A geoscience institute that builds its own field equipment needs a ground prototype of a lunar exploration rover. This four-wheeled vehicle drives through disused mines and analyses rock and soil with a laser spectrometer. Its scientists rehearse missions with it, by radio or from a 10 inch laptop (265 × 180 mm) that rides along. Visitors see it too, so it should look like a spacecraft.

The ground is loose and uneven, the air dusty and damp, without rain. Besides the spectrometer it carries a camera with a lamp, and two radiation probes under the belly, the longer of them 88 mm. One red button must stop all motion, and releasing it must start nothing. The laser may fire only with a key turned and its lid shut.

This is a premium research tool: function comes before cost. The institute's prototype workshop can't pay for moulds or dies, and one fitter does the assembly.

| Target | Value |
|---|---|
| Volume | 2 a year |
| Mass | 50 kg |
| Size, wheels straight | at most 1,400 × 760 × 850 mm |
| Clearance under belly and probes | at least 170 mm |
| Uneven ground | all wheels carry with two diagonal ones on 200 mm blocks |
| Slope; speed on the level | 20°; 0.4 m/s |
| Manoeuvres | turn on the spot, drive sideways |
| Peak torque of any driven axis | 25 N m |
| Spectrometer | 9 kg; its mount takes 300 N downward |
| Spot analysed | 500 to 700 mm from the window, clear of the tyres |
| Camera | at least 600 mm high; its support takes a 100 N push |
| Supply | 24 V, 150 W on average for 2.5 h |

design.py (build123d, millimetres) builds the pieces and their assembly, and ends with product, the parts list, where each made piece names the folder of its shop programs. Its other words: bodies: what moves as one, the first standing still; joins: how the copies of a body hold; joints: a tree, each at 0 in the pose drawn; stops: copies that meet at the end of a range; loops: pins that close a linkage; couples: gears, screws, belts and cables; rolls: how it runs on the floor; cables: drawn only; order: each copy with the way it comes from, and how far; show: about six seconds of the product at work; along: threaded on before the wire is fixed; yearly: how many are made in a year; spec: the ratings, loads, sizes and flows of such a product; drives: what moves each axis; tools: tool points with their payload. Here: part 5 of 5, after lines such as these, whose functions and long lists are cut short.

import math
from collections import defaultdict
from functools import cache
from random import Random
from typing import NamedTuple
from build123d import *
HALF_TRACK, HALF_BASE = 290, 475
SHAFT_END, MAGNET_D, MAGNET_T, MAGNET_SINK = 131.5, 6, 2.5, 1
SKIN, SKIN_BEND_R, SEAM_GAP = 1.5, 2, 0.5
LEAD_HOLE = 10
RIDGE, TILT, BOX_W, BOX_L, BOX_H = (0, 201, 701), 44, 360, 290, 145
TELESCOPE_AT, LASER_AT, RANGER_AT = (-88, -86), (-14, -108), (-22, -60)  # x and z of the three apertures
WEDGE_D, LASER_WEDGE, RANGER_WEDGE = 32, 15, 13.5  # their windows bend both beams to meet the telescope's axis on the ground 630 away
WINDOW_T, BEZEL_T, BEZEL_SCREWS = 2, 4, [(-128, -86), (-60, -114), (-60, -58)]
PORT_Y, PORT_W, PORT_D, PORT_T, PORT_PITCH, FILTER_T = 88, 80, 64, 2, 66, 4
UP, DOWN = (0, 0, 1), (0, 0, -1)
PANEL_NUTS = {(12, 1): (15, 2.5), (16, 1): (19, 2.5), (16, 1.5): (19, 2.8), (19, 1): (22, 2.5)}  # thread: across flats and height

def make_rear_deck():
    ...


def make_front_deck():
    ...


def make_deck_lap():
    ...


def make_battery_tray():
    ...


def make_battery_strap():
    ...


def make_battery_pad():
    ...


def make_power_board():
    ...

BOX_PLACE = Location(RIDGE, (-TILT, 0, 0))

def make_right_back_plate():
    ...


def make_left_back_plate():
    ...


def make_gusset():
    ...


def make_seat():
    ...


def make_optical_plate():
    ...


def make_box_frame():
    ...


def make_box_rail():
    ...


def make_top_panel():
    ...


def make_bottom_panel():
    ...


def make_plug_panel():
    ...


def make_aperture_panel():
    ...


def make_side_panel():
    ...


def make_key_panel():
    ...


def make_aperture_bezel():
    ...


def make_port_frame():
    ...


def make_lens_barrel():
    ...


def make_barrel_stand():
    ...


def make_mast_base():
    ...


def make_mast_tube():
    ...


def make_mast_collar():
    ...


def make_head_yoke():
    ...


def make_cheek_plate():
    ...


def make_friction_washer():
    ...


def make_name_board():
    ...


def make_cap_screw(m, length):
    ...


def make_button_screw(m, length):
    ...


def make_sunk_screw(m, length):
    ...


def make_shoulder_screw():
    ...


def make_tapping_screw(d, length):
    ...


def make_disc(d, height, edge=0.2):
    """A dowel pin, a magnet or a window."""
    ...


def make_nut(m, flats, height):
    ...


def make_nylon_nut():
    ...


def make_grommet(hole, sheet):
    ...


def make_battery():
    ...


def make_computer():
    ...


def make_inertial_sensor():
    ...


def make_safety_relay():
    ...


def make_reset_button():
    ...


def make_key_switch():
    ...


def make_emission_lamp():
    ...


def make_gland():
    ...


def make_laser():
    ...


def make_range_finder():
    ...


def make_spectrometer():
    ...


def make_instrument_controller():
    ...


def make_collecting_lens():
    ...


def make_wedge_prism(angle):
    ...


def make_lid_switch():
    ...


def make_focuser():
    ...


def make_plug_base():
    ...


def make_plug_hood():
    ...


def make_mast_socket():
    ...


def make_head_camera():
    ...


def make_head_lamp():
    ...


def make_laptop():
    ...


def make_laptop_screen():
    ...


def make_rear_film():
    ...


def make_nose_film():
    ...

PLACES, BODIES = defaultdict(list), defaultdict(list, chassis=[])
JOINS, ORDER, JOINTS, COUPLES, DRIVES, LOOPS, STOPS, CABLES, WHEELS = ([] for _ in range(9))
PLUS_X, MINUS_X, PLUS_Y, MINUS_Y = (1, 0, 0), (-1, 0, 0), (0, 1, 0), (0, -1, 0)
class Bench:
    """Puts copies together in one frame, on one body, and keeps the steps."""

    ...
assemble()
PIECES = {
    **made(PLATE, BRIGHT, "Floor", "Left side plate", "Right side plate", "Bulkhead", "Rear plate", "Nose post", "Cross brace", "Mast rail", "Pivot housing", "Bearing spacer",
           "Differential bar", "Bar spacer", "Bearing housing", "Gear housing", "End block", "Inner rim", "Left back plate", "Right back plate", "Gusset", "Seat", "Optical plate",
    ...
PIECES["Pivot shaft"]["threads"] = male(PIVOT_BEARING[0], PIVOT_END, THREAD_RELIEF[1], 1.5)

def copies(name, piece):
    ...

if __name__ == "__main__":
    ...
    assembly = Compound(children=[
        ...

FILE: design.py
        *copies("Battery tray", make_battery_tray()),  # Battery tray
        *copies("Battery", make_battery()),  # Battery
        *copies("Battery strap", make_battery_strap()),  # Battery strap
        *copies("Battery pad", make_battery_pad()),  # Battery pad
        *copies("Power board", make_power_board()),  # Power board
        *copies("Computer", make_computer()),  # Computer
        *copies("Inertial sensor", make_inertial_sensor()),  # Inertial sensor
        *copies("Safety relay", make_safety_relay()),  # Safety relay
        *copies("Button screw M4x10", make_button_screw(4, 10)),  # Button screw M4x10
        *copies("Rear deck", make_rear_deck()),  # Rear deck
        *copies("Deck lap", make_deck_lap()),  # Deck lap
        *copies("Reset button", make_reset_button()),  # Reset button
        *copies("Deck grommet", make_grommet(LEAD_HOLE, SKIN)),  # Deck grommet
        *copies("Cable gland", make_gland()),  # Cable gland
        *copies("Lock nut M16x1.5", make_nut(16, *PANEL_NUTS[16, 1.5])),  # Lock nut M16x1.5
        *copies("Front deck", make_front_deck()),  # Front deck
        *copies("Button screw M3x8", make_button_screw(3, 8)),  # Button screw M3x8
        *copies("Mast base", make_mast_base()),  # Mast base
        *copies("Mast socket", make_mast_socket()),  # Mast socket
        *copies("Tapping screw 2.2x6.5", make_tapping_screw(2.2, 6.5)),  # Tapping screw 2.2x6.5
        *copies("Cap screw M3x20", make_cap_screw(3, 20)),  # Cap screw M3x20
        *copies("Mast tube", make_mast_tube()),  # Mast tube
        *copies("Mast collar", make_mast_collar()),  # Mast collar
        *copies("Head yoke", make_head_yoke()),  # Head yoke
        *copies("Head camera", make_head_camera()),  # Head camera
        *copies("Head lamp", make_head_lamp()),  # Head lamp
        *copies("Friction washer", make_friction_washer()),  # Friction washer
        *copies("Cap screw M3x6", make_cap_screw(3, 6)),  # Cap screw M3x6
        *copies("Cheek plate", make_cheek_plate()),  # Cheek plate
        *copies("Shoulder screw", make_shoulder_screw()),  # Shoulder screw
        *copies("Laptop", make_laptop()),  # Laptop
        *copies("Laptop screen", make_laptop_screen()),  # Laptop screen
        *copies("Name board", make_name_board()),  # Name board
        *copies("Right back plate", make_right_back_plate()),  # Right back plate
        *copies("Gusset", make_gusset()),  # Gusset
        *copies("Sunk screw M5x16", make_sunk_screw(5, 16)),  # Sunk screw M5x16
        *copies("Button screw M5x16", make_button_screw(5, 16)),  # Button screw M5x16
        *copies("Seat", make_seat()),  # Seat
        *copies("Left back plate", make_left_back_plate()),  # Left back plate
        *copies("Optical plate", make_optical_plate()),  # Optical plate
        *copies("Laser", make_laser()),  # Laser
        *copies("Instrument controller", make_instrument_controller()),  # Instrument controller
        *copies("Spectrometer", make_spectrometer()),  # Spectrometer
        *copies("Range finder", make_range_finder()),  # Range finder
        *copies("Lens barrel", make_lens_barrel()),  # Lens barrel
        *copies("Barrel stand", make_barrel_stand()),  # Barrel stand
        *copies("Collecting lens", make_collecting_lens()),  # Collecting lens
        *copies("Focuser", make_focuser()),  # Focuser
        *copies("Sunk screw M4x12", make_sunk_screw(4, 12)),  # Sunk screw M4x12
        *copies("Box frame", make_box_frame()),  # Box frame
        *copies("Lid switch", make_lid_switch()),  # Lid switch
        *copies("Button screw M3x10", make_button_screw(3, 10)),  # Button screw M3x10
        *copies("Box rail", make_box_rail()),  # Box rail
        *copies("Sunk screw M3x20", make_sunk_screw(3, 20)),  # Sunk screw M3x20
        *copies("Bottom panel", make_bottom_panel()),  # Bottom panel
        *copies("Plug panel", make_plug_panel()),  # Plug panel
        *copies("Plug base", make_plug_base()),  # Plug base
        *copies("Plug hood", make_plug_hood()),  # Plug hood
        *copies("Nut M3", make_nylon_nut()),  # Nut M3
        *copies("Aperture panel", make_aperture_panel()),  # Aperture panel
        *copies("Window 66", make_disc(66, WINDOW_T)),  # Window 66
        *copies("Wedge prism", make_wedge_prism(LASER_WEDGE)),  # Wedge prism
        *copies("Ranger prism", make_wedge_prism(RANGER_WEDGE)),  # Ranger prism
        *copies("Aperture bezel", make_aperture_bezel()),  # Aperture bezel
        *copies("Button screw M3x5", make_button_screw(3, 5)),  # Button screw M3x5
        *copies("Key panel", make_key_panel()),  # Key panel
        *copies("Key switch", make_key_switch()),  # Key switch
        *copies("Lock nut M19x1", make_nut(19, *PANEL_NUTS[19, 1])),  # Lock nut M19x1
        *copies("Side panel", make_side_panel()),  # Side panel
        *copies("Top panel", make_top_panel()),  # Top panel
        *copies("Laser filter", make_disc(66, FILTER_T)),  # Laser filter
        *copies("Emission lamp", make_emission_lamp()),  # Emission lamp
        *copies("Port frame", make_port_frame()),  # Port frame
        *copies("Lid magnet", make_disc(MAGNET_D, MAGNET_T, 0.15)),  # Lid magnet
        *copies("Cap screw M6x12", make_cap_screw(6, 12)),  # Cap screw M6x12
        *copies("Rear film", make_rear_film()),  # Rear film
        *copies("Nose film", make_nose_film()),  # Nose film
    ])

STRAIGHT = {joint["name"]: sum(joint["range"]) / 2 for joint in JOINTS if joint["name"].endswith("steering")}
ON_THE_SPOT = round(math.degrees(math.atan2(HALF_BASE, HALF_TRACK)))

product = {
    "name": "Lunar exploration rover prototype",
    "yearly": 2,
    "pieces": PIECES,
    "bodies": dict(BODIES),
    "joins": JOINS,
    "joints": JOINTS,
    "couples": COUPLES,
    "loops": LOOPS,
    "stops": STOPS,
    "drives": DRIVES,
    "tools": [{"on": "Optical plate-1", "at": Bench(frame=BOX_PLACE).point((LASER_AT[0], BOX_L, LASER_AT[1])), "payload_kg": 1.4}],
    "rolls": {"along": MINUS_Y, "wheels": WHEELS},
    # Supply: battery 24 V 20 Ah, 60 A fuse and protection inside; two cores of 6 mm2 (red 10 mm) to the main switch and on to the power board's XT90.
    #   The charge socket goes to the battery's own fused charge port.
    # Stop: both channels of the stop button (yellow 5 mm) and the reset button (yellow 3 mm) go to the safety relay, and that to the power board (grey 6 mm).
    #   A stop drops the enable line, which takes torque and brake current from every drive, and opens two 90 A relays in series. The computer reads that line.
    #   Releasing the button starts nothing: only the reset does, and only if the mirror contacts of both relays show them open.
    #   The drive rail is then charged through 4.7 ohm, and the relays close half a second later.
    # Drive rail, 24 V 52 A at most. Diodes across the open relays lead what the motors generate back to the battery, and a 30 V suppressor clamps the rail.
    #   Four feeds with CAN and enable (black 7 mm, 15 A fuse, 23 A contacts) run through pivot shaft and rocker tube to each steering drive;
    #   the black 10 mm loop carries all three on to the wheel drive and its terminator. A corner takes 12.25 A at most.
    #   Each servo drive has 8 A peak for its motor, and is set to give 25 N m and to draw 6 A from the rail at most.
    #   It feeds its motor and reads its Hall sensors (blue 2 mm, 5.3 A rated) and the magnet on its shaft;
    #   at the wheels it lifts the brake (red 2 mm, 0.25 A), and at the steering axes it reads the multi-turn encoder (grey 2 mm).
    #   Instrument feed, 5 A fuse: yellow 6 mm to the plug, then to the controller, which feeds laser, focuser, range finder, spectrometers and emission lamp once key switch and lid switch are closed.
    # Two 12 V rails of 2 A, from converters on the power board that the stop button leaves on: 20 W for the computer, its USB loads and the rocker's encoder,
    #   and 15 W, with a socket for each, for radio, head camera and lamp, and the three front lamps. No plug fits a socket of another voltage.
    # The meter and the safety relay take 24 V behind a 5 A fuse.
    # 5 V rail, 2 A, from the computer's USB: inertial sensor, both detectors and ground camera. Ethernet runs to radio (blue), instrument and laptop (yellow).
    # The head camera's USB lead runs down the mast to the socket in its base, and on to the laptop (white).
    "cables": CABLES,
    "order": ORDER,
    "show": [{"light": True, "seconds": 0.4},
             {"move": STRAIGHT, "seconds": 0.8},
             {"move": {"roll": 600}, "seconds": 1.6},
             {"move": {name: angle + ON_THE_SPOT * (1 if ("front" in name) == ("right" in name) else -1) for name, angle in STRAIGHT.items()}, "seconds": 1.3},
             {"move": {name: angle - 80 for name, angle in STRAIGHT.items()}, "seconds": 1.6},
             {"move": STRAIGHT, "seconds": 1},
             {"move": {"roll": 300}, "seconds": 0.8}],
    "spec": {"grams": 50000, "volts": 24, "watts": 150, "run_hours": 2.5,
             "loads": [{"joint": "front right wheel", "newton_metres": 25}, {"joint": "front right steering", "newton_metres": 25},
                       {"on": "Optical plate-1", "newtons": 300, "way": DOWN}, {"on": "Head yoke-1", "newtons": 100, "way": PLUS_Y}]},
}
